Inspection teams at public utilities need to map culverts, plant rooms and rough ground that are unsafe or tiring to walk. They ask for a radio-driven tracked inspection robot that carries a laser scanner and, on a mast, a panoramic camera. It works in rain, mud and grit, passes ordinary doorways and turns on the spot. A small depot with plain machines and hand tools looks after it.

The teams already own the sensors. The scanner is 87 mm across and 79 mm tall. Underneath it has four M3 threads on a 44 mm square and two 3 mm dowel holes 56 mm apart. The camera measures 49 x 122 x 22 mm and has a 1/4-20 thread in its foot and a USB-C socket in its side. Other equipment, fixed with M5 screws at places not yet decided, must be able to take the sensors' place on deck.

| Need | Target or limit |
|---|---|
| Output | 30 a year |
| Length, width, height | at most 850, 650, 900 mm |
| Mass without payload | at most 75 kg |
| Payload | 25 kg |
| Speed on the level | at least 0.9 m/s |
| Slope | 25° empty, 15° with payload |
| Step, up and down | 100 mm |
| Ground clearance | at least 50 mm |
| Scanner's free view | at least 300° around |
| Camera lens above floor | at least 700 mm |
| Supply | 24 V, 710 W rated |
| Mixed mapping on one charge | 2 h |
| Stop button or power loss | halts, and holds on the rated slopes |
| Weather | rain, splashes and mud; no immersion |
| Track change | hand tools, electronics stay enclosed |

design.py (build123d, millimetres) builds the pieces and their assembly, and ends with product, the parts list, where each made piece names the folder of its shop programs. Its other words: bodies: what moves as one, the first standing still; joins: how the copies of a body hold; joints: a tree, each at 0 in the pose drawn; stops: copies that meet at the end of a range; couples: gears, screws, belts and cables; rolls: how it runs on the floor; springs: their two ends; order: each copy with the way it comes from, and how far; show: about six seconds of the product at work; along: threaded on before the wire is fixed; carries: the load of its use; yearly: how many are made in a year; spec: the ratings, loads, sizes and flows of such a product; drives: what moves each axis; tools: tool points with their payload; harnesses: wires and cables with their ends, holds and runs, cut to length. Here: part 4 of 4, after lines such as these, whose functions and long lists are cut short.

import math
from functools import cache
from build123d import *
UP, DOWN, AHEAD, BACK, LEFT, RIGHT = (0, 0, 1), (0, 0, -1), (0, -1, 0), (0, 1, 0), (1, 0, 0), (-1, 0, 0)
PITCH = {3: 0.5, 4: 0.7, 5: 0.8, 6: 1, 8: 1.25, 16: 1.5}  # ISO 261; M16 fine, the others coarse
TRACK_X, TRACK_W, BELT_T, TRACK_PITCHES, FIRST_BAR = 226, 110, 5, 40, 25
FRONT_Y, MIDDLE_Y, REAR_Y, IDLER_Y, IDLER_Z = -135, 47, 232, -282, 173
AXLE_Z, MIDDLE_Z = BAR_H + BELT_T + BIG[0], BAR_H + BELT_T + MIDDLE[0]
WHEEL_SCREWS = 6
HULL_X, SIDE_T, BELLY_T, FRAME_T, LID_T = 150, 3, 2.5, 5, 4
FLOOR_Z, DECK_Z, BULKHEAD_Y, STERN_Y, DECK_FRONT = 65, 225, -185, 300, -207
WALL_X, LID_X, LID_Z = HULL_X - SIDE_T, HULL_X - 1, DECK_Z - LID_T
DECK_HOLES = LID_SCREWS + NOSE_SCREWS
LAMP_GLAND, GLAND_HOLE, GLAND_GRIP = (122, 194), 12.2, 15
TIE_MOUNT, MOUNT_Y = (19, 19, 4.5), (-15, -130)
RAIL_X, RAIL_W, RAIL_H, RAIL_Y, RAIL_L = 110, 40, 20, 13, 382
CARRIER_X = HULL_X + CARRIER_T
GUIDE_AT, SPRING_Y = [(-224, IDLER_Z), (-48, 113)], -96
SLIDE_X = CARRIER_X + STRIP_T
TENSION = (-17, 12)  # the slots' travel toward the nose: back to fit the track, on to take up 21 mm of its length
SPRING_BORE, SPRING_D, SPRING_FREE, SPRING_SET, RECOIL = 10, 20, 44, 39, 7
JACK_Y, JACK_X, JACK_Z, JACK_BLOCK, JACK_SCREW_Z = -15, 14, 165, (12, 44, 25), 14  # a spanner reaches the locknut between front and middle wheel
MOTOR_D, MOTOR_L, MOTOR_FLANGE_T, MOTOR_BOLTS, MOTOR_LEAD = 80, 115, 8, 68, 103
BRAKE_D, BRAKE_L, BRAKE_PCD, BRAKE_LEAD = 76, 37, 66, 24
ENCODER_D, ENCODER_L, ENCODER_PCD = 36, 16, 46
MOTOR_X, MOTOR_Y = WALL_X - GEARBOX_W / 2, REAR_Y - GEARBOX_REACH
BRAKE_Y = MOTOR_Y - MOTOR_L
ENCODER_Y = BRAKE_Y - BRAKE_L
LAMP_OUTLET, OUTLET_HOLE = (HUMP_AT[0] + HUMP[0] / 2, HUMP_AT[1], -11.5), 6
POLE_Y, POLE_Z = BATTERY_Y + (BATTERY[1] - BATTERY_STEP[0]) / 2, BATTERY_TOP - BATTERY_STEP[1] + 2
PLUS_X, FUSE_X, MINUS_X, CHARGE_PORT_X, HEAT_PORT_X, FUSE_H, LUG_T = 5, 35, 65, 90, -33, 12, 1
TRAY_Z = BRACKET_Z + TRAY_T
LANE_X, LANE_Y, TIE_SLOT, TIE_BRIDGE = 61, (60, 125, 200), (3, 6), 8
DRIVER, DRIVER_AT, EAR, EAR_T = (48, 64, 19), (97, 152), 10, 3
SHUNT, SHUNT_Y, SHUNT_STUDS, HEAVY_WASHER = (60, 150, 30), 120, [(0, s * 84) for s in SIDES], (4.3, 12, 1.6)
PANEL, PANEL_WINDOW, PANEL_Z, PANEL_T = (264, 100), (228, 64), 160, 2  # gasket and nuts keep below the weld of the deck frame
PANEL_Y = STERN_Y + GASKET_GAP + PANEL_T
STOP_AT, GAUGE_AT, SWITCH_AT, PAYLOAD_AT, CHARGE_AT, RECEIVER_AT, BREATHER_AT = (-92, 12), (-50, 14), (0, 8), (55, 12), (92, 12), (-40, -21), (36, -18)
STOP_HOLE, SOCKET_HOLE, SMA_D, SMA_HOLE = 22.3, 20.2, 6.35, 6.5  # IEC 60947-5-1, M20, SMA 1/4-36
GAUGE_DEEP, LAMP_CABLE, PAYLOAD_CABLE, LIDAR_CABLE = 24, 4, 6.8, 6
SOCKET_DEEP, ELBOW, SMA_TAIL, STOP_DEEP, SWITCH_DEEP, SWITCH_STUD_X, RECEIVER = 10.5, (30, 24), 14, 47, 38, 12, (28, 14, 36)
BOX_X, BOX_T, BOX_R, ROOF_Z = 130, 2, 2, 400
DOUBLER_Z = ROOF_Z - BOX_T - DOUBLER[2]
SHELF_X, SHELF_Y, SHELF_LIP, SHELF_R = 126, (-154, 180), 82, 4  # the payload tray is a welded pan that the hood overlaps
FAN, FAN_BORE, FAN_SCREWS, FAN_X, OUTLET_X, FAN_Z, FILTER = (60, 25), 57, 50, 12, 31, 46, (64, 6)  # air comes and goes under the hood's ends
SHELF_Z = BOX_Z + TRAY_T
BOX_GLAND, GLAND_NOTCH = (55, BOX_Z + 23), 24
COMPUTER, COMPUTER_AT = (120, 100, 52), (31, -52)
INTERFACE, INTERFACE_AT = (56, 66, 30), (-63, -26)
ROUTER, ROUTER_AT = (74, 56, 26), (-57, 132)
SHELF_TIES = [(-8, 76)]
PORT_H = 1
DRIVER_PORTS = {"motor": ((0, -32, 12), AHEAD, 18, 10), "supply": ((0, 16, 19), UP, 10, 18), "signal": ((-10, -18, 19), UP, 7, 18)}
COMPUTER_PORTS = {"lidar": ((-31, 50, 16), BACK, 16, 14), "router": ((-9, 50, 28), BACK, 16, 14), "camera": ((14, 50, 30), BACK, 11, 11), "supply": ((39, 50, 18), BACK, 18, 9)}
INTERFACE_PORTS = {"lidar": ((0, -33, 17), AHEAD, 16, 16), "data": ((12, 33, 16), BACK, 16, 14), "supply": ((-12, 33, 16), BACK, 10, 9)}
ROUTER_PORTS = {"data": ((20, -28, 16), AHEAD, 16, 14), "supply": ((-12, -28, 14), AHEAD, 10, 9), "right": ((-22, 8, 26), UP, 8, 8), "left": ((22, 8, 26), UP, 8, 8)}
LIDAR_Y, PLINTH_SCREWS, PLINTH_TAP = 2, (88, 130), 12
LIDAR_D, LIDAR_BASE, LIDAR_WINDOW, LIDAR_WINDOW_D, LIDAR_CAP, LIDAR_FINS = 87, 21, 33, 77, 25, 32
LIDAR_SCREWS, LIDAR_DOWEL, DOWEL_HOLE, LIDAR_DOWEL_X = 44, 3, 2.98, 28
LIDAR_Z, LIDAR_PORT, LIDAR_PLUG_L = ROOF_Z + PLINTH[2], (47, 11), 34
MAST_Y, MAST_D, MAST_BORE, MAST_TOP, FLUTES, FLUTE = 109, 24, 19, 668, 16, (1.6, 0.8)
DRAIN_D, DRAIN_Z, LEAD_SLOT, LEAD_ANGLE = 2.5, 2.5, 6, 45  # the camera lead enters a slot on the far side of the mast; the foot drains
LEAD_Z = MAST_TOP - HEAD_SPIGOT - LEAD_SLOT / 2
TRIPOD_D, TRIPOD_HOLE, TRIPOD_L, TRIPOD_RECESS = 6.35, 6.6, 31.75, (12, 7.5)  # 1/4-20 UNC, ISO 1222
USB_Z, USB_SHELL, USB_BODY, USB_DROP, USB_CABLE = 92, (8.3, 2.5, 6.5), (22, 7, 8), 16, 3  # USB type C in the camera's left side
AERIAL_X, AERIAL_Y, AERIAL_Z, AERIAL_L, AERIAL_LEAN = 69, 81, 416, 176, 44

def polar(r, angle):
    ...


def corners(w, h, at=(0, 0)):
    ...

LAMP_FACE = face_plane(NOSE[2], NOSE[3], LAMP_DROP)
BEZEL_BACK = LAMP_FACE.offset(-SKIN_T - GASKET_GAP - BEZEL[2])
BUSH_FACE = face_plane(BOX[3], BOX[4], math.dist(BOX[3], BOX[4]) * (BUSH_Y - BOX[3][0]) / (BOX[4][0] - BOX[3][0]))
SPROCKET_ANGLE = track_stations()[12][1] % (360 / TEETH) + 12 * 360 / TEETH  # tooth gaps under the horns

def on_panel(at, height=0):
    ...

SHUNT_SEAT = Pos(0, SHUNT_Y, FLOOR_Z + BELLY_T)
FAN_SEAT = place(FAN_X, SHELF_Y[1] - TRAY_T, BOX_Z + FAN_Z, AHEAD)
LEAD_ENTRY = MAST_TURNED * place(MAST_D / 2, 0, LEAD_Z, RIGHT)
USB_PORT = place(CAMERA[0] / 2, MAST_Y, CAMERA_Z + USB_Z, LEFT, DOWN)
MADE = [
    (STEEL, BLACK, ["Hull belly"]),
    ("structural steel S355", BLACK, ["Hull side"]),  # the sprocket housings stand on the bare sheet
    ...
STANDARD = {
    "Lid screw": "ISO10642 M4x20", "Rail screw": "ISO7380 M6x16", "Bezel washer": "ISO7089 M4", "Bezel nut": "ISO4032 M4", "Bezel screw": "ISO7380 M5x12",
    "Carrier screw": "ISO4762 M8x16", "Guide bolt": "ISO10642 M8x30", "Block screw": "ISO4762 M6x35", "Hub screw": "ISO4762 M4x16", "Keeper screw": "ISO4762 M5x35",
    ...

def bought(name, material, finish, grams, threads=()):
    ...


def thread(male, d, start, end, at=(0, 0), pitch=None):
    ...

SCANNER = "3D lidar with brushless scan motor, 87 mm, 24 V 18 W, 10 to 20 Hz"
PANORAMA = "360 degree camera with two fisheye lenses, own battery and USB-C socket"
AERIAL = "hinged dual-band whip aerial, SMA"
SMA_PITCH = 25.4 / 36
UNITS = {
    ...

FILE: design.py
    "Payload plug": bought("sealed circular cable plug M20, 4 pins, 10 A, IP67", "zinc", "nickel", 41, [thread(False, 20, 3, 11, pitch=1)]),
    "Socket cap": bought("sealing cap M20 x 1", "zinc", "nickel", 12, [thread(False, 20, 3, 11, pitch=1)]),
    "Receiver": bought("radio control receiver 2.4 GHz, 5 V, serial output, sealed SMA bulkhead IP67", "ABS", "black plastic", 18, [thread(True, SMA_D, -PANEL_T, 8, pitch=SMA_PITCH)]),
    "Receiver aerial": bought("stub aerial 2.4 GHz, SMA", "ABS", "black plastic", 6, [thread(False, SMA_D, 3, 8, pitch=SMA_PITCH)]),
    "Computer": bought("fanless embedded computer 9 to 36 V 40 W, with storage, CAN and two Ethernet ports", "aluminium", "dark grey paint", 850),
    "Lidar interface": bought("lidar interface box 24 V, gigabit Ethernet", "aluminium", "aluminium", 110),
    "Router": bought("Wi-Fi and LTE router 9 to 30 V 6 W", "aluminium", "#30486c paint", 125),
    "Lidar base": bought(SCANNER, "aluminium", "aluminium", 190, [thread(False, 3, 0, 7, p) for p in corners(LIDAR_SCREWS, LIDAR_SCREWS)]),
    "Lidar window": bought(SCANNER, "PC", "#060607 plastic", 25),
    "Lidar rotor": bought(SCANNER, "aluminium", "dark grey plastic", 150),
    "Lidar cap": bought(SCANNER, "aluminium", "aluminium", 135),
    "Lidar plug": bought("push-pull plug for the lidar, 10 pins", "brass", "black plastic", 18),
    "Camera": bought(PANORAMA, "PC", "#55565a plastic", 174, [thread(False, TRIPOD_D, 0, 7, pitch=1.27)]),
    "Camera lens": bought(PANORAMA, "glass", "#08090b plastic", 3),
    "Camera plug": bought("angled USB-C plug with sealing lip, moulded on its lead", "PVC", "black plastic", 3),
    "Tripod screw": bought("socket cap screw 1/4-20 UNC x 1 1/4", "stainless steel 304", "stainless steel", 10, [thread(True, TRIPOD_D, 0, -TRIPOD_L, pitch=1.27)]),
    "Aerial socket": bought("sealed SMA bulkhead socket IP67 for RG316", "brass", "brass", 3, [thread(True, SMA_D, -BOX_T, 7, pitch=SMA_PITCH)]),
    "Aerial nut": bought("SMA panel nut 1/4-36", "brass", "nickel", 0.4, [thread(False, SMA_D, 0, 2, pitch=SMA_PITCH)]),
    "Aerial base": bought(AERIAL, "PC", "black plastic", 6, [thread(False, SMA_D, ROOF_Z + 2.5 - AERIAL_Z, ROOF_Z + 7 - AERIAL_Z, pitch=SMA_PITCH)]),
    "Aerial whip": bought(AERIAL, "PC", "#2c2d30 plastic", 16),
}


# ---------------------------------------------------------------- Bodies, joints and joins

def named(piece, first, last=None):
    return [f"{piece}-{k}" for k in range(first, (last or first) + 1)]


def share(piece, k, count):
    """The k-th set of count copies."""
    return named(piece, (k - 1) * count + 1, k * count)


def each(k, *pieces):
    return [f"{piece}-{k}" for piece in pieces]


def hinge(name, on, at, axis):
    return {"name": name, "type": "hinge", "on": on, "moves": name, "at": at, "axis": axis}


HANDS = [(1, -1, "right"), (2, 1, "left")]
STERN_NUTS, DECK_NUTS = named("Blind nut", 1, 8), named("Deck nut", 1, len(DECK_HOLES))
JACK_BACK = 360 * (TENSION[0] + SPRING_SET - SPRING_FREE) / PITCH[8]  # the spring is slack with the idler right back


def wall_fittings(k):
    return [*share("Wall bracket", k, 3), f"Axle boss-{k}", f"Axle boss-{k + 2}"]


def free_wheels(k):
    """For one side: the piece, its number among the free wheels, its cover and screws, and its axle's y and z."""
    return [("Front wheel", k, f"Large wheel cover-{k}", share("Wheel screw", k, 6), FRONT_Y, AXLE_Z),
            ("Middle wheel", k + 2, f"Middle wheel cover-{k}", share("Wheel screw", k + 2, 6), MIDDLE_Y, MIDDLE_Z),
            ("Idler", k + 4, f"Idler cover-{k}", share("Idler screw", k, 6), IDLER_Y, IDLER_Z)]


def fittings(kind, piece, k):
    """The sleeves or the inserts of one wheel."""
    return share(f"Idler {kind}", k, WHEEL_SCREWS) if piece == "Idler" else share(f"Wheel {kind}", k + {"Front wheel": 0, "Middle wheel": 2, "Drive rim": 4}[piece], WHEEL_SCREWS)


def rim_inserts(k):
    """Those of the keeper screws are numbered after all others."""
    return fittings("insert", "Drive rim", k) + share("Wheel insert", k + 3 * WHEEL_SCREWS, 2)


bodies = {"hull": ["Hull belly-1"], "lidar": ["Lidar rotor-1"], "main switch": ["Main switch knob-1"], "stop button": ["Stop button head-1"]}
joints = [hinge("lidar", "hull", (0, LIDAR_Y, LIDAR_Z + LIDAR_BASE), UP),
          hinge("main switch", "hull", tuple(on_panel(SWITCH_AT).position), BACK) | {"range": [0, 90], "holds_by": each(1, "Main switch body", "Main switch knob")},
          hinge("stop button", "hull", tuple(on_panel(STOP_AT).position), AHEAD) | {"type": "slide", "range": [0, 5], "holds_by": each(1, "Stop button body", "Stop button head")}]  # without the twist that releases it
drives = [{"joint": "lidar", "by": ["Lidar base-1", "Lidar rotor-1"], "rated": 0.01, "peak": 0.02, "speed": 7200}]  # the scan motor inside the bought lidar
couples, stops, springs = [], [], []
# The hull is MIG welded tight from outside, and its seams under the gaskets are ground flush before the holes for the rivet nuts are drilled.
# Box and payload tray are TIG welded, the studs discharge welded; the borders are bonded to the painted skirts.
# Threads in metal are set with medium threadlocker, the wheel screws with a weak grade; neither is listed as a join
# Lamp cover, lens and guide covers are bonded with silicone, which also beds plinth, mast foot and head, roof screws and the lidar's cable in its split bush
joins = [["Deck frame-1", "Hull belly-1", "weld"], ["Battery cradle-1", "Hull belly-1", "weld"], ["Bumper strip-1", "Nose-1", "glue"], ["Chin pad-1", "Nose-1", "glue"],
         ["Lamp lens-1", "Lamp bezel-1", "glue"], ["Lamp cover-1", "Lamp bezel-1", "glue"], ["Battery pad-3", "Battery strap-1", "glue"], ["Lidar plug-1", "Lidar base-1", "press"],
         *[[*each(1, f"{unit} contacts", f"{unit} body"), "snap"] for unit in ("Main switch", "Stop button")], *[[lens, "Camera-1", "glue"] for lens in named("Camera lens", 1, 2)],
         ["Mast grommet-1", "Roof doubler-1", "press"], *[[dowel, "Plinth-1", "press"] for dowel in named("Lidar dowel", 1, 2)], *[[mount, "Hull side-2", "glue"] for mount in named("Tie mount", 1, 2)],
         *[[half, "Box shell-1", "glue"] for half in each(1, "Cable bush", "Cable bush cap")], ["Lead grommet-1", "Mast-1", "glue"], ["Cage dowel-1", "Mast head-1", "glue"], ["Camera plug-1", "Camera-1", "press"],
         ["Lid gasket-1", "Deck frame-1", "glue"], ["Panel gasket-1", "Hull belly-1", "glue"], ["Lamp gasket-1", "Nose-1", "glue"], ["Box gasket-1", "Box ledge-1", "glue"],
         ["Box ledge-1", "Box shell-1", "weld"], *[[plug, "Tail bar-1", "press"] for plug in named("Tube plug", 1, 2)], *[[piece, "Payload tray-1", "glue"] for piece in ("Tie mount-3", *named("Air filter", 1, 2))],
         *[[nut, "Hull belly-1", "press"] for nut in STERN_NUTS], *[[nut, "Deck frame-1", "press"] for nut in DECK_NUTS], ["Lamp grommet-1", "Lamp cover-1", "press"],
         *[[s, "Electronics tray-1", "press"] for s in named("Standoff", 1, 8)], *[[s, "Payload tray-1", "press"] for s in named("Standoff", 9, 12)]]

for k, s, hand in HANDS:
    sprocket, rotor, slide, jack, aerial = (f"{hand} {name}" for name in ("sprocket", "motor", "tensioner", "jack screw", "aerial"))
    bodies[sprocket] = [*each(k, "Drive shaft", "Gearbox output", "Seal sleeve", "Sprocket hub", "Sprocket", "Clamp ring", "Hub washer", "Drive rim inner", "Drive rim outer"),
                        f"End screw-{k + 6}", f"Large wheel cover-{k + 2}", *share("Key", k, 2), *share("Drive bearing inner ring", k, 2), *share("Sprocket screw", k, 6), *share("Rim screw", k, 6),
                        *share("Keeper screw", k, 2), *fittings("sleeve", "Drive rim", k), *rim_inserts(k)]
    bodies[rotor] = each(k, "Motor rotor", "Gearbox input", "Brake disc", "Encoder ring")
    plate = f"{hand.title()} tension slide-1"
    bodies[slide] = [plate, *each(k, "Idler axle", "Recoil spring"), *share("Guide cover", k, 2), *each(k + 4, "Bearing spacer", "End washer", "End screw"), *share("Wheel bearing inner ring", k + 4, 2)]
    bodies[jack], bodies[aerial] = each(k, "Jack screw", "Spring plunger"), each(k, "Aerial whip")  # the locknut is slackened first, but has no joint
    joints += [hinge(sprocket, "hull", (s * TRACK_X, REAR_Y, AXLE_Z), LEFT), hinge(rotor, "hull", (s * MOTOR_X, MOTOR_Y, AXLE_Z), AHEAD),
               hinge(aerial, "hull", (s * AERIAL_X, AERIAL_Y, AERIAL_Z), LEFT) | {"range": [AERIAL_LEAN - 90, AERIAL_LEAN], "holds_by": each(k, "Aerial base", "Aerial whip")},
               hinge(jack, "hull", (s * (CARRIER_X + JACK_X), JACK_Y, JACK_Z), AHEAD) | {"type": "screw", "pitch": PITCH[8], "range": [JACK_BACK, 0]},
               hinge(slide, "hull", (s * SLIDE_X, *GUIDE_AT[0]), AHEAD) | {"type": "slide", "range": [TENSION[0], 0], "after": {jack: JACK_BACK}}]
    # A new track stops the idler at 0; as the track beds in and wears, the spring pushes the slide on along its slots
    stops += [{"joint": slide, "at": TENSION[0], "between": [plate, f"Guide roller outer ring-{2 * k}"]}, {"joint": slide, "at": 0, "between": each(k, "Idler outer", "Track")},
              {"joint": jack, "at": JACK_BACK, "between": each(k, "Spring plunger", "Jack block")}]
    springs.append({"copy": f"Recoil spring-{k}", "from": [slide, (s * (CARRIER_X + JACK_X), SPRING_Y, JACK_Z)], "to": [jack, (s * (CARRIER_X + JACK_X), SPRING_Y + SPRING_SET, JACK_Z)]})
    # 0.8 N m x 30 x 0.85 at the sprocket; the driver limits the current to twice the rated one
    drives.append({"joint": sprocket, "by": each(k, "Motor", "Motor rotor"), "rated": 20, "peak": 40, "speed": 600, "brake": True})
    couples.append({"follows": rotor, "drive": sprocket, "ratio": 30 * s, "between": each(k, "Gearbox input", "Gearbox output"), "unit": True})
    for which, roller, at in zip(("front", "rear"), share("Guide roller outer ring", k, 2), GUIDE_AT):
        bodies[f"{hand} {which} guide roller"] = [roller]
        joints.append(hinge(f"{hand} {which} guide roller", "hull", (s * SLIDE_X, *at), LEFT))
    for piece, n, cover, screws, y, z in free_wheels(k):
        wheel, halves, rings = f"{hand} {piece.lower()}", each(k, f"{piece} inner", f"{piece} outer"), share("Wheel bearing outer ring", n, 2)
        bodies[wheel] = [*halves, *rings, cover, *screws, *each(n, "Wheel hub", "Wheel seal"), *share("Hub screw", n, 3), *fittings("sleeve", piece, k), *fittings("insert", piece, k)]
        joints.append(hinge(wheel, slide if piece == "Idler" else "hull", (s * TRACK_X, y, z), LEFT))
        couples.append({"follows": wheel, "drive": sprocket, "between": [halves[1], f"Sprocket-{k}"], "belt": f"Track-{k}"})
        joins += [[r, f"Wheel hub-{n}", "press"] for r in (*rings, f"Wheel seal-{n}")] + [[sleeve, cover, "glue"] for sleeve in fittings("sleeve", piece, k)]
    joins += [[f"Hull side-{k}", "Hull belly-1", "weld"], [f"Hull side-{k}", "Deck frame-1", "weld"], [f"Box side-{k}", "Box shell-1", "weld"], [f"Weld stud-{k}", "Nose-1", "weld"],
              *[[b, f"Hull side-{k}", "weld"] for b in (*wall_fittings(k), *share("Fender arm", k, 2), "Tail bar-1")], [f"Battery pad-{k}", "Battery cradle-1", "glue"],
              [f"{hand.title()} border-1", f"{hand.title()} skirt-1", "glue"], [f"Bezel pad-{k}", "Lamp bezel-1", "glue"], [f"Weld stud-{k + 2}", "Hull belly-1", "weld"],
              *[[*each(n, "Stay buffer", "Skirt stay"), "glue"] for n in (k, k + 2)], [*each(k, "Shaft seal", "Drive housing"), "press"],
              [*each(k, "Seal sleeve", "Drive shaft"), "press"], *[[cover, plate, "glue"] for cover in share("Guide cover", k, 2)],
              *[[sleeve, f"Large wheel cover-{k + 2}", "glue"] for sleeve in fittings("sleeve", "Drive rim", k)], *[[dowel, f"Carrier-{k}", "press"] for dowel in share("Strip dowel", k, 2)],
              [*each(k, "Housing circlip", "Drive housing"), "snap"], [*each(k, "Encoder ring", "Motor rotor"), "glue"],
              [*each(k, "Spring plunger", "Jack screw"), "glue"], [f"Tray side-{k}", "Payload tray-1", "weld"], ["Box ledge-1", f"Box side-{k}", "weld"],
              *[[r, f"Drive shaft-{k}", "press"] for r in share("Drive bearing inner ring", k, 2)]]


# ---------------------------------------------------------------- Order of assembly

def put(what, way=None, travel=40):
    return {"put": [what] if isinstance(what, str) else what, **({"from": list(way), "travel": travel} if way else {})}


def group(name, *steps):
    return {"group": name, "steps": list(steps)}


def bearing(kind, n):
    return each(n, f"{kind} bearing inner ring", f"{kind} bearing outer ring")


def lowered(what, side):
    """Down through the hatch, then out to that wall."""
    return {"put": what, "path": [[-60 * side, 0, 0], [0, 20, 0], [0, 0, 180]]}


def carrier_steps(k, s, hand):
    out = (s, 0, 0)
    return [group(f"{hand} slide", put(f"{hand.title()} tension slide-1"), put(f"Idler axle-{k}", out)),
            group(f"{hand} jack", put(f"Jack block-{k}"), put(f"Jack screw-{k}", BACK, 60), put(f"Jack locknut-{k}", BACK), put(f"Spring plunger-{k}", AHEAD), put(f"Recoil spring-{k}", AHEAD, 60)),
            group(f"{hand} carrier", put(f"Carrier-{k}"), put(share("Strip dowel", k, 2), out)),
            put(f"@{hand} carrier", out, 130), lowered(share("Carrier washer", k, 4), s), lowered(share("Carrier screw", k, 4), s),
            put([f"Stub axle-{n}" for n in (k, k + 2)], out), put(f"Wear strip-{k}", out), put(f"@{hand} slide", out),
            *[put(each(n, "Guide roller inner ring", "Guide roller outer ring"), out) for n in (2 * k - 1, 2 * k)],
            put(share("Guide washer", k, 2), out), put(share("Guide bolt", k, 2), out), put(share("Guide cover", k, 2), out),
            {"put": [f"@{hand} jack"], "path": [[0, 18, 0], [40 * s, 0, 0]]}, put(share("Block screw", k, 2), out), put(share("Skirt stay", k, 2), out), put(share("Stay buffer", k, 2), out)]


def drive_steps(k, s, hand):
    out, inside = (s, 0, 0), (-s, 0, 0)
    return [group(f"{hand} gearmotor", put(each(k, "Gearbox", "Gearbox output", "Gearbox input")), put(each(k, "Motor", "Motor rotor"), AHEAD), put(share("Motor screw", k, 4), AHEAD, 130),
                  put(each(k, "Brake", "Brake disc"), AHEAD, 60), put(share("Brake screw", k, 3), AHEAD, 60), put(f"Encoder ring-{k}", AHEAD), put(f"Encoder-{k}", AHEAD), put(share("Encoder screw", k, 2), AHEAD)),
            group(f"{hand} shaft", put(f"Drive shaft-{k}"), put(bearing("Drive", 2 * k - 1), inside, 90), put(bearing("Drive", 2 * k), out, 70), put(f"Seal sleeve-{k}", out, 60)),
            group(f"{hand} housing", put(f"Drive housing-{k}"), put(f"Shaft seal-{k}", inside, 70), put(f"@{hand} shaft", inside, 110), put(f"Housing circlip-{k}", inside, 75),
                  put(share("Key", k, 2), (0, *polar(1, SPROCKET_ANGLE))), put(f"Housing O-ring-{k}", inside, 75)),
            {"put": [f"@{hand} gearmotor"], "path": [[-45 * s, 0, 0], [0, 0, 180]]}, put(share("Sealing washer", k + 8, 2), out), put(share("Gearbox screw", k, 2), out),
            put(f"@{hand} housing", out, 90), put(share("Sealing washer", k + 2, 4), out), put(share("Housing screw", k, 4), out),
            group(f"{hand} inner rim", put(f"Drive rim inner-{k}"), put(rim_inserts(k), out)),
            group(f"{hand} drive wheel", put(f"Sprocket hub-{k}"), put(f"Sprocket-{k}", out), put(f"Clamp ring-{k}", out), put(share("Sprocket screw", k, 6), out),
                  put(f"@{hand} inner rim", inside), put(share("Keeper screw", k, 2), out)),
            put(f"@{hand} drive wheel", out, 120), put(f"Hub washer-{k}", out), put(f"End screw-{k + 6}", out)]


def wheel_steps(k, s, hand):
    out, inside, steps = (s, 0, 0), (-s, 0, 0), []
    for piece, n, *_ in free_wheels(k):
        hub, half = f"{hand} {piece.lower()} hub", f"{hand} {piece.lower()} half"
        steps += [group(half, put(f"{piece} inner-{k}"), put(fittings("insert", piece, k), out)),
                  group(hub, put(f"Wheel hub-{n}"), put(bearing("Wheel", 2 * n - 1), inside), put(f"Wheel seal-{n}", inside), put(f"Bearing spacer-{n}", out, 60), put(bearing("Wheel", 2 * n), out),
                        put(f"@{half}", out, 80), put(share("Hub screw", n, 3), inside)),
                  put(f"@{hub}", out, 110), put(f"End washer-{n}", out), put(f"End screw-{n}", out)]
    return steps


def track_steps(k, s, hand):
    """With the idler drawn back, the track slides straight onto the inner halves and the sprocket; the outer halves then close behind its horns."""
    out = (s, 0, 0)
    wheels = [("Drive rim", f"Large wheel cover-{k + 2}", share("Rim screw", k, 6))] + [(piece, cover, screws) for piece, _, cover, screws, _, _ in free_wheels(k)]
    steps = [put(f"Track-{k}", out, 130)]
    for piece, cover, screws in wheels:
        sleeved = f"{hand} {piece.lower()} cover"
        steps += [put(f"{piece} outer-{k}", out, 70), group(sleeved, put(cover), put(fittings("sleeve", piece, k), (-s, 0, 0))), put(f"@{sleeved}", out), put(screws, out, 80)]
    return steps


def skirt_steps(k, s, hand):
    return [group(f"{hand} skirt", put(f"{hand.title()} skirt-1"), put(f"{hand.title()} border-1", (s, 0, 0))),
            {"put": [f"@{hand} skirt"], "path": [[8 * s, 0, 14], [0, 0, 180]]}, put(share("Skirt screw", k, 4), UP)]


def both_sides(steps):
    return [step for hand in HANDS for step in steps(*hand)]


BEHIND_LAMP = tuple(-LAMP_FACE.z_dir)
order = [
    put("Hull belly-1"), put("Battery cradle-1", UP, 160), put(named("Weld stud", 3, 4), UP, 160),
    *both_sides(lambda k, s, hand: [group(f"{hand} side", put(f"Hull side-{k}"), put(wall_fittings(k), (-s, 0, 0))), put(f"@{hand} side", (s, 0, 0), 60)]),
    put("Deck frame-1", UP), put("Tail bar-1", LEFT, 310), *both_sides(lambda k, s, hand: [put(share("Fender arm", k, 2), (s, 0, 0))]),
    put("Tube plug-1", RIGHT), put("Tube plug-2", LEFT), put(STERN_NUTS, BACK), put(DECK_NUTS, UP),
    {"put": ["Lamp gland-1"], "path": [[0, 40, 0], [-40, 0, 0], [0, 0, 80]]}, put("Gland nut-1", AHEAD, 70), lowered(named("Tie mount", 1, 2), 1),
    group("lamp", put("Lamp bezel-1"), put("Lamp lens-1", BEHIND_LAMP), put("Lamp board-1", BEHIND_LAMP), put(named("Board screw", 13, 18), BEHIND_LAMP),
          put("Lamp cover-1", BEHIND_LAMP), put("Lamp grommet-1", LEFT, 110), put("Bezel pad-1", RIGHT), put("Bezel pad-2", LEFT)),
    group("nose", put("Nose-1"), put(named("Weld stud", 1, 2), BEHIND_LAMP), put("Lamp gasket-1", BEHIND_LAMP), put(named("Gasket spacer", 1, 2), BEHIND_LAMP), put("@lamp", BEHIND_LAMP),
          put(named("Bezel washer", 1, 2), BEHIND_LAMP), put(named("Bezel nut", 1, 2), BEHIND_LAMP), put(["Bumper strip-1", "Chin pad-1"], tuple(LAMP_FACE.z_dir))),
    put("@nose", AHEAD, 80), put("Bezel screw-1", RIGHT), put("Bezel screw-2", LEFT),
    *both_sides(carrier_steps), *both_sides(drive_steps), *both_sides(wheel_steps),
    put("Shunt regulator-1", UP, 190), put(named("Regulator washer", 1, 2), UP, 190), put(named("Regulator nut", 1, 2), UP, 190),
    group("receiver", put("Receiver-1"), put("Socket O-ring-3", BACK)),
    group("rear panel", put("Rear panel-1"), put(["Stop button body-1", "Stop button head-1"], BACK), put(["Main switch body-1", "Main switch knob-1"], BACK), put("Charge display-1", BACK),
          put(named("Fixing ring", 1, 3), AHEAD), put(["Stop button contacts-1", "Main switch contacts-1"], AHEAD), put(["Payload socket-1", "Charging socket-1"], AHEAD, 60), put("@receiver", AHEAD, 60),
          put(["Socket nut-1", "Socket nut-2", "Aerial nut-3"], BACK), put(["Socket cap-1", "Receiver aerial-1", "Membrane vent-1"], BACK), put("Gland nut-3", AHEAD, 60),
          put(named("Terminal nut", 4, 5), AHEAD)),
    put("Panel gasket-1", BACK), put("@rear panel", BACK, 140), put(named("Panel screw", 1, 8), BACK),
    put(named("Battery pad", 1, 2), UP, 170), put("Battery-1", UP, 170), group("strap", put("Battery strap-1"), put("Battery pad-3", DOWN, 60)), put("@strap", UP, 80), put(named("Strap screw", 1, 2), UP, 80),
    put("Main fuse-1", UP, 70), put("Terminal nut-1", UP, 70),
    group("electronics", put("Electronics tray-1"), put(named("Standoff", 1, 8), DOWN), put(["Control board-1", "Power board-1", "Motor driver-1", "Motor driver-2"], UP),
          put(named("Board screw", 1, 8) + named("Unit screw", 1, 8), UP)),
    put("@electronics", UP, 80), put(named("Tray screw", 1, 4), UP, 80),
    put(named("Terminal nut", 2, 3), UP, 70),
    *both_sides(track_steps),
    group("lid", put("Deck lid-1"), put(named("Deck rail", 1, 2), UP), put(named("Sealing washer", 1, 8), DOWN), put(named("Rail screw", 1, 8), DOWN),
          put(["Slot nut-1", "Slot nut-3"], AHEAD, 130), put(["Slot nut-2", "Slot nut-4"], BACK, 130), put(named("Rail cap", 1, 2), AHEAD), put(named("Rail cap", 3, 4), BACK), put(named("Cap screw", 1, 4), UP)),
    put("Lid gasket-1", UP), put("@lid", UP), put(named("Lid screw", 1, len(DECK_HOLES)), UP),
    *both_sides(skirt_steps),
    group("payload", put("Payload tray-1"), put("Tray side-1", RIGHT), put("Tray side-2", LEFT), put(named("Standoff", 9, 12), DOWN), put("Payload gland-1", BACK), {"put": ["Gland nut-2"], "path": [[0, -15, 0], [0, 0, 90]]},
          put(["Fan-1", "Tie mount-3"], UP, 90), {"put": named("Fan screw", 1, 4), "path": [[0, -40, 0], [0, 0, 90]]}, put("Air filter-1", AHEAD), put("Air filter-2", BACK),
          put(["Payload board-1", "Computer-1", "Lidar interface-1", "Router-1"], UP, 90), put(named("Board screw", 9, 12) + named("Unit screw", 9, 20), UP, 90)),
    put("@payload", UP), *[step for n in range(1, 5) for step in (group(f"post {n}", put(f"Roof post-{n}"), put(f"Post stud-{n}", DOWN)), put(f"@post {n}", UP, 100))], put("Payload plug-1", BACK),
    group("scanner", put("Plinth-1"), put(named("Lidar dowel", 1, 2), UP), put(each(1, "Lidar base", "Lidar window", "Lidar rotor", "Lidar cap"), UP), put(named("Lidar screw", 1, 4), DOWN, 50)),
    group("head", put("Mast head-1"), put("Cage dowel-1", UP)),
    group("camera", put("Camera cage-1"), put(["Camera-1", "Camera lens-1", "Camera lens-2"], AHEAD), put("@head", DOWN), put("Sealing washer-21", DOWN), put("Tripod screw-1", DOWN, 50)),
    group("mast", put("Mast foot-1"), put("Mast-1", UP), put(named("Mast screw", 1, 2), BACK)),
    group("bush", put("Cable bush-1"), put("Cable bush cap-1", LEFT)),
    *[group(f"aerial socket {k}", put(f"Aerial socket-{k}"), put(f"Socket O-ring-{k}", UP)) for k in (1, 2)],
    group("box", put("Box shell-1"), put("Box side-1", RIGHT), put("Box side-2", LEFT), put("Box ledge-1", DOWN, 100), put("Box gasket-1", DOWN, 100), *[put(f"@aerial socket {k}", DOWN, 170) for k in (1, 2)],
          put(named("Aerial nut", 1, 2), UP), put("Roof doubler-1", DOWN, 170), put("@scanner", UP), put(named("Plinth screw", 1, 4), DOWN, 170), put("@mast", UP), put(named("Foot screw", 1, 4), DOWN, 170),
          put("Lead grommet-1", UP), put("@camera", UP), put("Mast screw-3", BACK), put("Camera plug-1", LEFT), put("Mast grommet-1", DOWN, 170),
          put(each(1, "Aerial base", "Aerial whip"), UP), put(each(2, "Aerial base", "Aerial whip"), UP), put("Lidar plug-1", AHEAD), put("@bush", tuple(-BUSH_FACE.z_dir))),
    put("@box", UP, 170), put(named("Roof screw", 1, 4), UP),
]


# ---------------------------------------------------------------- Wiring

def socket(board, ref, **words):
    return {"board": f"{board} board-1", "ref": ref, **words}


def end(on, by, at, out, **words):
    return {"on": on, "by": by, "at": tuple(at), "out": out, **words}


def port(unit, origin, rim, by, row=LEFT):
    at, way = rim[:2]
    return end(unit, by, Vector(origin) + at + Vector(way) * PORT_H, way, row=row)


def behind_panel(at, deep, aside=0):
    return at[0] + aside, PANEL_Y - deep, PANEL_Z + at[1]


def lane_ties(side, height):
    return {f"t{k}": {"tie": "Electronics tray-1", "at": (side * LANE_X, y, TRAY_Z + height), "along": BACK, **IN_HULL} for k, y in enumerate(LANE_Y, 1)}


def link(name, after, a, b, way, wires=(), cable=None, cover=None, holds=None):
    """A harness with two ends. wires: net, size and amps, pin for pin."""
    return {"name": name, "after": after, "ends": {"a": a, "b": b}, "holds": holds or {}, "runs": [{"via": ["a", *way, "b"], **({"cover": cover} if cover else {})}],
            "wires": [[net, f"a.{pin}", f"b.{pin}", size, amps] for pin, (net, size, amps) in enumerate(wires, 1)], "cables": [cable | {"from": "a", "to": "b"}] if cable else []}


def drive_harnesses(k, s, hand):
    name, side, keyed = hand.title(), hand[0].upper(), "marker sleeve; each lead reaches only its own side"
    driver = lambda rim, by, row: port(f"Motor driver-{k}", (s * DRIVER_AT[0], DRIVER_AT[1], TRAY_Z), DRIVER_PORTS[rim], by, row) | {"keyed": "supply male, motor female"}
    return [link(f"{name} driver supply", HULL_WIRED, socket("Power", f"J{k + 1}", keyed=keyed), driver("supply", "XT60 2", BACK), [95, (s * 66, 150, 211)],
                 [("GND", "AWG12 silicone black", 12.5), (f"DRIVE_{side}", "AWG12 silicone red", 12.5)]),
            link(f"{name} motor", HULL_WIRED, driver("motor", "XT60 2", LEFT), end(f"Motor-{k}", "lead", (s * MOTOR_X, MOTOR_Y - MOTOR_LEAD, AXLE_Z + MOTOR_D / 2), UP, row=LEFT, pitch=6), [43],
                 [(f"MOTOR_{side}1", "AWG12 silicone black", 12.5), (f"MOTOR_{side}2", "AWG12 silicone red", 12.5)]),
            link(f"{name} encoder", HULL_WIRED, socket("Control", f"J{3 * k + 1}", keyed=keyed),
                 end(f"Encoder-{k}", "lead", (s * MOTOR_X, ENCODER_Y - ENCODER_L / 2, AXLE_Z + ENCODER_D / 2), UP, row=BACK, pitch=1.5), [115, (s * 66, 32, 190), (s * 96, 20, 168)],
                 [("+5V", "AWG26 red", 0.02), ("GND", "AWG26 black", 0.02), (f"A_{side}", "AWG26 yellow", 0.01), (f"B_{side}", "AWG26 white", 0.01)], cover="twisted"),
            {"name": f"{name} brake and thermistor", "after": HULL_WIRED,
             "ends": {"board": socket("Control", f"J{3 * k + 2}", keyed=keyed),
                      "brake": end(f"Brake-{k}", "lead", (s * MOTOR_X, BRAKE_Y - BRAKE_LEAD, AXLE_Z + BRAKE_D / 2), UP, row=BACK, pitch=2),
                      "heat": end(f"Motor-{k}", "lead", (s * MOTOR_X, BRAKE_Y + 3, AXLE_Z + MOTOR_D / 2), UP, row=LEFT, pitch=2)},
             "runs": [{"via": ["board", 98, (s * 66, 47, 193), (s * 95, 40, 175), "brake"], "cover": "twisted"}, {"via": ["board", 98, (s * 66, 57, 195), (s * 95, 60, 178), "heat"], "cover": "twisted"}],
             "wires": [["SAFE", "board.1", "brake.1", "AWG22 orange", 0.5], ["BRAKE", "board.2", "brake.2", "AWG22 brown", 0.5],
                       [f"HEAT_{side}", "board.4", "heat.1", "AWG26 white", 0.01], ["GND", "board.5", "heat.2", "AWG26 black", 0.01]]},
            link(f"{name} driver signals", HULL_WIRED, socket("Control", f"J{3 * k + 3}", keyed=keyed), driver("signal", "JST XH 6", BACK), [108, (s * 60, 80, 196), (s * 86, 114, 200)],
                 [(f"PWM_{side}", "AWG26 yellow", 0.01), (f"DIR_{side}", "AWG26 white", 0.01), ("GND", "AWG26 black", 0.01),
                  ("ENABLE", "AWG26 orange", 0.01), (f"AMPS_{side}", "AWG26 blue", 0.01), ("GND", "AWG26 black", 0.01)], cover="twisted")]


def computer(rim, by):
    return port("Computer-1", (*COMPUTER_AT, SHELF_Z), COMPUTER_PORTS[rim], by)


def interface(rim, by):
    return port("Lidar interface-1", (*INTERFACE_AT, SHELF_Z), INTERFACE_PORTS[rim], by)


def router(rim, by):
    return port("Router-1", (*ROUTER_AT, SHELF_Z), ROUTER_PORTS[rim], by)


HULL_WIRED, TRAY_WIRED, BOX_WIRED, THREADED = "Tray screw-4", "Unit screw-20", "Lidar plug-1", {"fitted_in_place": True}
PANEL_WIRED, MAST_WIRED = "Gland nut-3", "Foot screw-4"  # the rear panel is wired on the bench and brings its leads with it
IN_HULL = {"after": HULL_WIRED}
CAN_PAIR = [("CANH", "AWG24 yellow", 0.05), ("CANL", "AWG24 green", 0.05)]
# Rails
#   +24V     battery, 50 A fuse, 16 mm2, main switch: 30 A, 55 A for 5 s      Battery harness
#   SHUNT    10 A fuse: burns what a full battery refuses, from 31 V, 8 A     Regulator lead
#   DRIVE    20 A fuse and 35 A relay a side: 12.5 A, 25 A for 5 s            driver supplies
#            precharged from SAFE for 0.5 s, through switch Q4, a PTC fuse    Board link
#            and 100 ohm; if a rail stays low, the relays stay open
#            a diode across each contact returns braking current
#   LOGIC    24 V, 3 A fuse: 1.4 A                                            Board link
#   SAFE     LOGIC through the stop button: relay coils and brakes, 1.1 A     Panel harness, Board link
#   +5V      converter on the control board: encoders, receiver and gate buffer, 0.2 A; +3V3 from it for controller and CAN
#   PAYLOAD  24 V, 10 A fuse: 3 A; in the box 3 A, 2 A and 2 A fuses          Payload outlet, Payload lead
#   +12V     converter on the payload board: router and fan, 0.7 A            Sensor supplies, Fan lead
# Loads
#   motors: one driver each, with PWM and direction from the control board    motor and driver signal harnesses
#   motor current and winding heat: analogue inputs; the controller allows    driver signal, brake and thermistor harnesses
#     25 A for 5 s, and cuts the current back from 110 C in a winding
#   pack heat: its thermistor; cut-back from 50 C, a braked halt at 58 C      Pack thermistor lead
#   hull heat: thermistor on the control board; cut-back from 55 C
#   brakes, relays, lamp: low-side switches Q2, Q1, Q3 of the control board   brake harnesses, Board link, Lamp lead
#     both brakes close once a driven track stands still for 0.2 s,
#     or turns against its command for as long
#   encoders: timer inputs; receiver: serial input                            encoder harnesses, Panel harness
#   stop button: opens SAFE, which disables the drivers, drops the relays     Panel harness
#     and closes the brakes; a DRIVE that then stays live shows a welded contact
#   lidar with its scan motor: interface box; camera: computer's USB          Lidar cable, Camera lead
harnesses = [
    {"name": "Battery harness", "after": PANEL_WIRED,
     "ends": {"plus": end("Main fuse-1", "ring M6", (FUSE_X, POLE_Y, POLE_Z + FUSE_H), BACK, row=UP, **IN_HULL), "minus": end("Battery-1", "ring M6", (MINUS_X, POLE_Y, POLE_Z), BACK, row=UP, **IN_HULL),
              "port": end("Battery-1", "XT30 2", (CHARGE_PORT_X, POLE_Y, POLE_Z), UP, row=LEFT, **IN_HULL),
              "feed": socket("Power", "J1", by="ring M5", out=BACK, **IN_HULL), "return": socket("Power", "J6", by="ring M5", out=(0.6, -0.8, 0), **IN_HULL),
              "in": end("Main switch contacts-1", "ring M6", behind_panel(SWITCH_AT, SWITCH_DEEP, SWITCH_STUD_X), LEFT, row=AHEAD),
              "out": end("Main switch contacts-1", "ring M6", behind_panel(SWITCH_AT, SWITCH_DEEP, -SWITCH_STUD_X), UP, row=AHEAD),
              "charger": end("Charging socket-1", "solder", behind_panel(CHARGE_AT, SOCKET_DEEP), AHEAD, row=LEFT, pitch=8)},
     "holds": lane_ties(1, 7.5),
     "runs": [["plus", 79, (50, 22, 180), "t1"], ["minus", 69, "t1"], ["port", 100, (82, 0, 190), (70, 30, 174), "t1"], ["t1", 66, "t2", 76, "t3"], ["t1", 100, (45, 98, 180), "return"],
              ["t3", 88, (52, 250, 174), "in"], ["t3", 105, "charger"], ["out", 125, (-10, 243, 208), "feed"]],
     "wires": [["BATTERY", "plus.1", "in.1", "16 mm2 silicone red", 34], ["+24V", "out.1", "feed.1", "16 mm2 silicone red", 34], ["GND", "minus.1", "return.1", "16 mm2 silicone black", 34],
               ["CHARGE-", "port.1", "charger.1", "AWG16 silicone black", 10], ["CHARGE+", "port.2", "charger.2", "AWG16 silicone red", 10]]},
    link("Regulator lead", "Regulator nut-2", socket("Power", "J7", keyed="the lead reaches no other", **IN_HULL),
         end("Shunt regulator-1", "lead", (SHUNT_SEAT * Pos(-18, SHUNT[1] / 2, 18)).position, BACK, row=LEFT, pitch=5), [320, (-24, 226, 120), (-30, 226, 185)],
         [("GND", "AWG16 silicone black", 8), ("SHUNT", "AWG16 silicone red", 8)]),
    {"name": "Panel harness", "after": PANEL_WIRED,
     "ends": {"board": socket("Control", "J2", **IN_HULL), "stop": end("Stop button contacts-1", "ferrule", behind_panel(STOP_AT, STOP_DEEP), AHEAD, row=LEFT, pitch=10),
              "display": end("Charge display-1", "lead", behind_panel(GAUGE_AT, GAUGE_DEEP), AHEAD, row=LEFT, pitch=2),
              "radio": end("Receiver-1", "lead", behind_panel(RECEIVER_AT, PANEL_T + RECEIVER[2]), AHEAD, row=LEFT, pitch=2)},
     "holds": {name: tie for name, tie in lane_ties(-1, 2.6).items() if name != "t1"},
     "runs": [["board", 80, (-44, 94, 190), (-59, 104, 174), "t2"], {"via": ["t2", 76, "t3"], "cover": "braid"}, ["t3", 70, "stop"], ["t3", 90, "display"], ["t3", 75, (-54, 226, 163), "radio"]],
     "wires": [["LOGIC", "board.1", "stop.1", "AWG22 red", 1.1], ["SAFE", "board.2", "stop.2", "AWG22 orange", 1.1], ["LOGIC", "board.3", "display.1", "AWG24 red", 0.02],
               ["GND", "board.4", "display.2", "AWG24 black", 0.02], ["+5V", "board.5", "radio.1", "AWG26 red", 0.05], ["GND", "board.6", "radio.2", "AWG26 black", 0.05],
               ["RADIO", "board.7", "radio.3", "AWG26 white", 0.01]]},
    link("Board link", HULL_WIRED, socket("Control", "J1", keyed="both ends alike"), socket("Power", "J4", keyed="both ends alike"), [40],
         [("PRE_R", "AWG24 blue", 0.25), ("LOGIC", "AWG22 red", 1.4), ("GND", "AWG22 black", 1.4), ("SAFE", "AWG24 orange", 0.12), ("RELAY", "AWG24 brown", 0.12),
          ("PRE_L", "AWG24 white", 0.25), *CAN_PAIR]),
    *both_sides(drive_harnesses),
    link("Pack thermistor lead", HULL_WIRED, socket("Control", "J10", keyed="both ends alike"), end("Battery-1", "JST XH 3", (HEAT_PORT_X, POLE_Y, POLE_Z), UP, row=LEFT, keyed="both ends alike"), [72],
         [("HEAT_PACK", "AWG26 white", 0.01), ("GND", "AWG26 black", 0.01)], cover="twisted"),
    link("Payload outlet", PANEL_WIRED, socket("Power", "J5", **IN_HULL), end("Payload socket-1", "solder", behind_panel(PAYLOAD_AT, SOCKET_DEEP), AHEAD, row=LEFT, pitch=4), [110, (34, 225, 200)],
         [("PAYLOAD", "AWG16 silicone red", 10), ("GND", "AWG16 silicone black", 10), ("CANH", "AWG22 yellow", 0.05), ("CANL", "AWG22 green", 0.05)], cover="twisted"),
    link("Lamp lead", "Board screw-18", socket("Control", "J3", keyed="marker sleeve", after=HULL_WIRED) | THREADED, socket("Lamp", "J1"),
         [150, (48, 22, 205), (115, 10, 203), "rear", 116, "front", 46, "gland", 140, (122, -200, 194), (108, -218, 186), (85, -203, 174), "cover", 39],
         cable={"kind": "2x0.34 cable", "d": LAMP_CABLE, "cores": [["LOGIC", "1", "1", "brown", 0.4], ["LAMP", "2", "2", "white", 0.4]]},
         holds={"cover": {"by": "Lamp grommet-1", "at": tuple(BEZEL_BACK.from_local_coords(LAMP_OUTLET)), "along": RIGHT, "after": "Lamp grommet-1"},
                "gland": {"by": "Lamp gland-1", "at": (LAMP_GLAND[0], BULKHEAD_Y + BELLY_T + GLAND_GRIP, LAMP_GLAND[1]), "along": AHEAD, "after": "Bezel screw-2"},
                **{name: {"tie": f"Tie mount-{k + 1}", "at": (WALL_X - TIE_MOUNT[2] - LAMP_CABLE / 2, MOUNT_Y[k], LAMP_GLAND[1]), "along": AHEAD, "after": HULL_WIRED} for k, name in enumerate(("rear", "front"))}}),

    link("Payload lead", "Payload plug-1", end("Payload socket-1", "M23 4", (on_panel(PAYLOAD_AT) * Pos(0, -ELBOW[0], ELBOW[1])).position, UP, drawn="Payload plug-1"),
         socket("Payload", "J1") | THREADED, [164, "gland", 59],
         cable={"kind": "2x1.0 + 2x0.25 twisted pair cable", "d": PAYLOAD_CABLE, "cores": [["PAYLOAD", "1", "4", "red 1.0 mm2", 3], ["GND", "2", "3", "black 1.0 mm2", 3],
                                                                                         ["CANH", "3", "2", "yellow 0.25 mm2", 0.05], ["CANL", "4", "1", "green 0.25 mm2", 0.05]]},
         holds={"gland": {"by": "Payload gland-1", "at": (BOX_GLAND[0], SHELF_Y[1] + GLAND_GRIP, BOX_GLAND[1]), "along": AHEAD}}),
    link("Computer supply", TRAY_WIRED, socket("Payload", "J2"), computer("supply", "pluggable 3.81 4"), [80],
         [("COMPUTER", "AWG22 red", 1.7), ("GND", "AWG22 black", 1.7), *CAN_PAIR], cover="twisted"),
    {"name": "Sensor supplies", "after": TRAY_WIRED,
     "ends": {"a": socket("Payload", "J3"), "b": socket("Payload", "J4"), "lidar": interface("supply", "pluggable 3.81 2"), "router": router("supply", "Micro-Fit 2x2")},
     "holds": {"t": {"tie": "Tie mount-3", "at": (*SHELF_TIES[0], SHELF_Z + TIE_MOUNT[2] + 2.2), "along": RIGHT}},
     "runs": [["a", 70, (24, 70, 274), "t"], ["b", 50, (12, 82, 274), "t"], ["t", 108, (-55, 62, 254), "lidar"], ["t", 80, (-50, 74, 254), "router"]],
     "wires": [["LIDAR", "a.1", "lidar.1", "AWG22 red", 0.8], ["GND", "a.2", "lidar.2", "AWG22 black", 0.8], ["+12V", "b.1", "router.1", "AWG22 red", 0.5], ["GND", "b.2", "router.2", "AWG22 black", 0.5]]},
    link("Fan lead", TRAY_WIRED, socket("Payload", "J5"), end("Fan-1", "lead", (FAN_SEAT * Pos(-18, -27, FAN[1])).position, AHEAD, row=LEFT, pitch=1.5), [110, (22, 90, 286), (2, 125, 268)],
         [("+12V", "AWG26 red", 0.17), ("GND", "AWG26 black", 0.17)], cover="twisted"),
    link("Lidar patch lead", TRAY_WIRED, interface("data", "RJ45"), computer("lidar", "RJ45") | {"keyed": "blue boot"}, [85], cable={"kind": "slim Cat6", "d": 3.8}),
    link("Router patch lead", TRAY_WIRED, router("data", "RJ45"), computer("router", "RJ45") | {"keyed": "grey boot"}, [97], cable={"kind": "slim Cat6", "d": 3.8}),
    # The four leads from the roof lie in loops, long enough to lift the hood off its posts and lay it on a fender before they are unplugged
    link("Lidar cable", BOX_WIRED, end("Lidar base-1", "push-pull 10", (0, LIDAR_Y - LIDAR_PORT[0] - LIDAR_PLUG_L, LIDAR_Z + LIDAR_PORT[1]), AHEAD, drawn="Lidar plug-1"),
         interface("lidar", "M12 12"), [88, "bush", 450, (20, -100, 335), (75, -70, 325), (100, -110, 300), (50, -138, 275), (-30, -140, 265)], cable={"kind": "black lidar cable", "d": LIDAR_CABLE, "amps": 0.8},
         holds={"bush": {"by": "glue", "on": "Cable bush-1", "at": tuple(BUSH_FACE.from_local_coords((0, 0, -1))), "along": DOWN, "after": "@bush"}}),
    # The camera lead has a moulded USB-C plug above, and gets its field-wired M8 plug once it hangs in the mast
    link("Camera lead", MAST_WIRED, end("Camera-1", "USB-C", (USB_PORT * Pos(USB_DROP, 0, 5)).position, DOWN, drawn="Camera plug-1", after="Camera plug-1"), computer("camera", "M8 4") | THREADED,
         [132, (33, 118, 724), (21, 137, 672), "entry", 262, (0, MAST_Y, LEAD_Z - 30), "roof", 430, (25, 125, 350), (85, 145, 340), (90, 60, 335), (20, 60, 325), (25, 110, 312), (45, 75, 292)],
         cable={"kind": "black USB cable", "d": USB_CABLE, "amps": 1},
         holds={"entry": {"by": "Lead grommet-1", "at": tuple(LEAD_ENTRY.position), "along": (*polar(-1, LEAD_ANGLE), 0), "after": "Lead grommet-1"},
                "roof": {"by": "Mast grommet-1", "at": (0, MAST_Y, DOUBLER_Z + 2), "along": DOWN, "after": "Mast grommet-1"}}),
    *[link(f"{hand.title()} aerial lead", BOX_WIRED, end(f"Aerial socket-{k}", "lead", (s * AERIAL_X, AERIAL_Y, ROOF_Z - SMA_TAIL), DOWN), router(hand, "SMA") | {"keyed": "either socket serves"},
           [450 + 20 * s, (s * 70, 40, 358), (s * 55, -45, 352), (s * 22 - 40, -20, 335), (s * 22 - 57, 100, 330)], cable={"kind": "RG316 coax", "d": 2.5}) for k, s, hand in HANDS],
]


product = {
    "name": "Tracked inspection robot with lidar and camera mast",
    "yearly": 30,
    "pieces": {**{name: {"folder": name.lower().replace(" ", "_"), "material": material, "finish": finish} for material, finish, names in MADE for name in names},
               **{name: {"bought": size} for name, size in STANDARD.items()}, **UNITS},
    "bodies": bodies, "joins": joins, "joints": joints, "stops": stops, "springs": springs, "couples": couples, "drives": drives,
    "rolls": {"along": AHEAD, "wheels": [[f"{hand} sprocket", f"Sprocket-{k}"] for k, _, hand in HANDS]},
    "tools": [{"on": "Deck lid-1", "at": (0, RAIL_Y, DECK_Z), "payload_kg": 25}],
    "carries": [{"on": named("Deck rail", 1, 2), "newtons": 250}],
    "harnesses": harnesses,
    "order": order,
    "show": [{"light": True, "seconds": 0.5},
             {"move": {"roll": 700, "lidar": 1080}, "seconds": 2.5},
             {"move": {"lidar": 1800}, "seconds": 1, "steady": True},
             {"move": {"roll": 0, "lidar": 2880}, "seconds": 2.5}],
    "spec": {"size": [585, 736, 811], "grams": 64000, "volts": 24, "watts": 710},
}
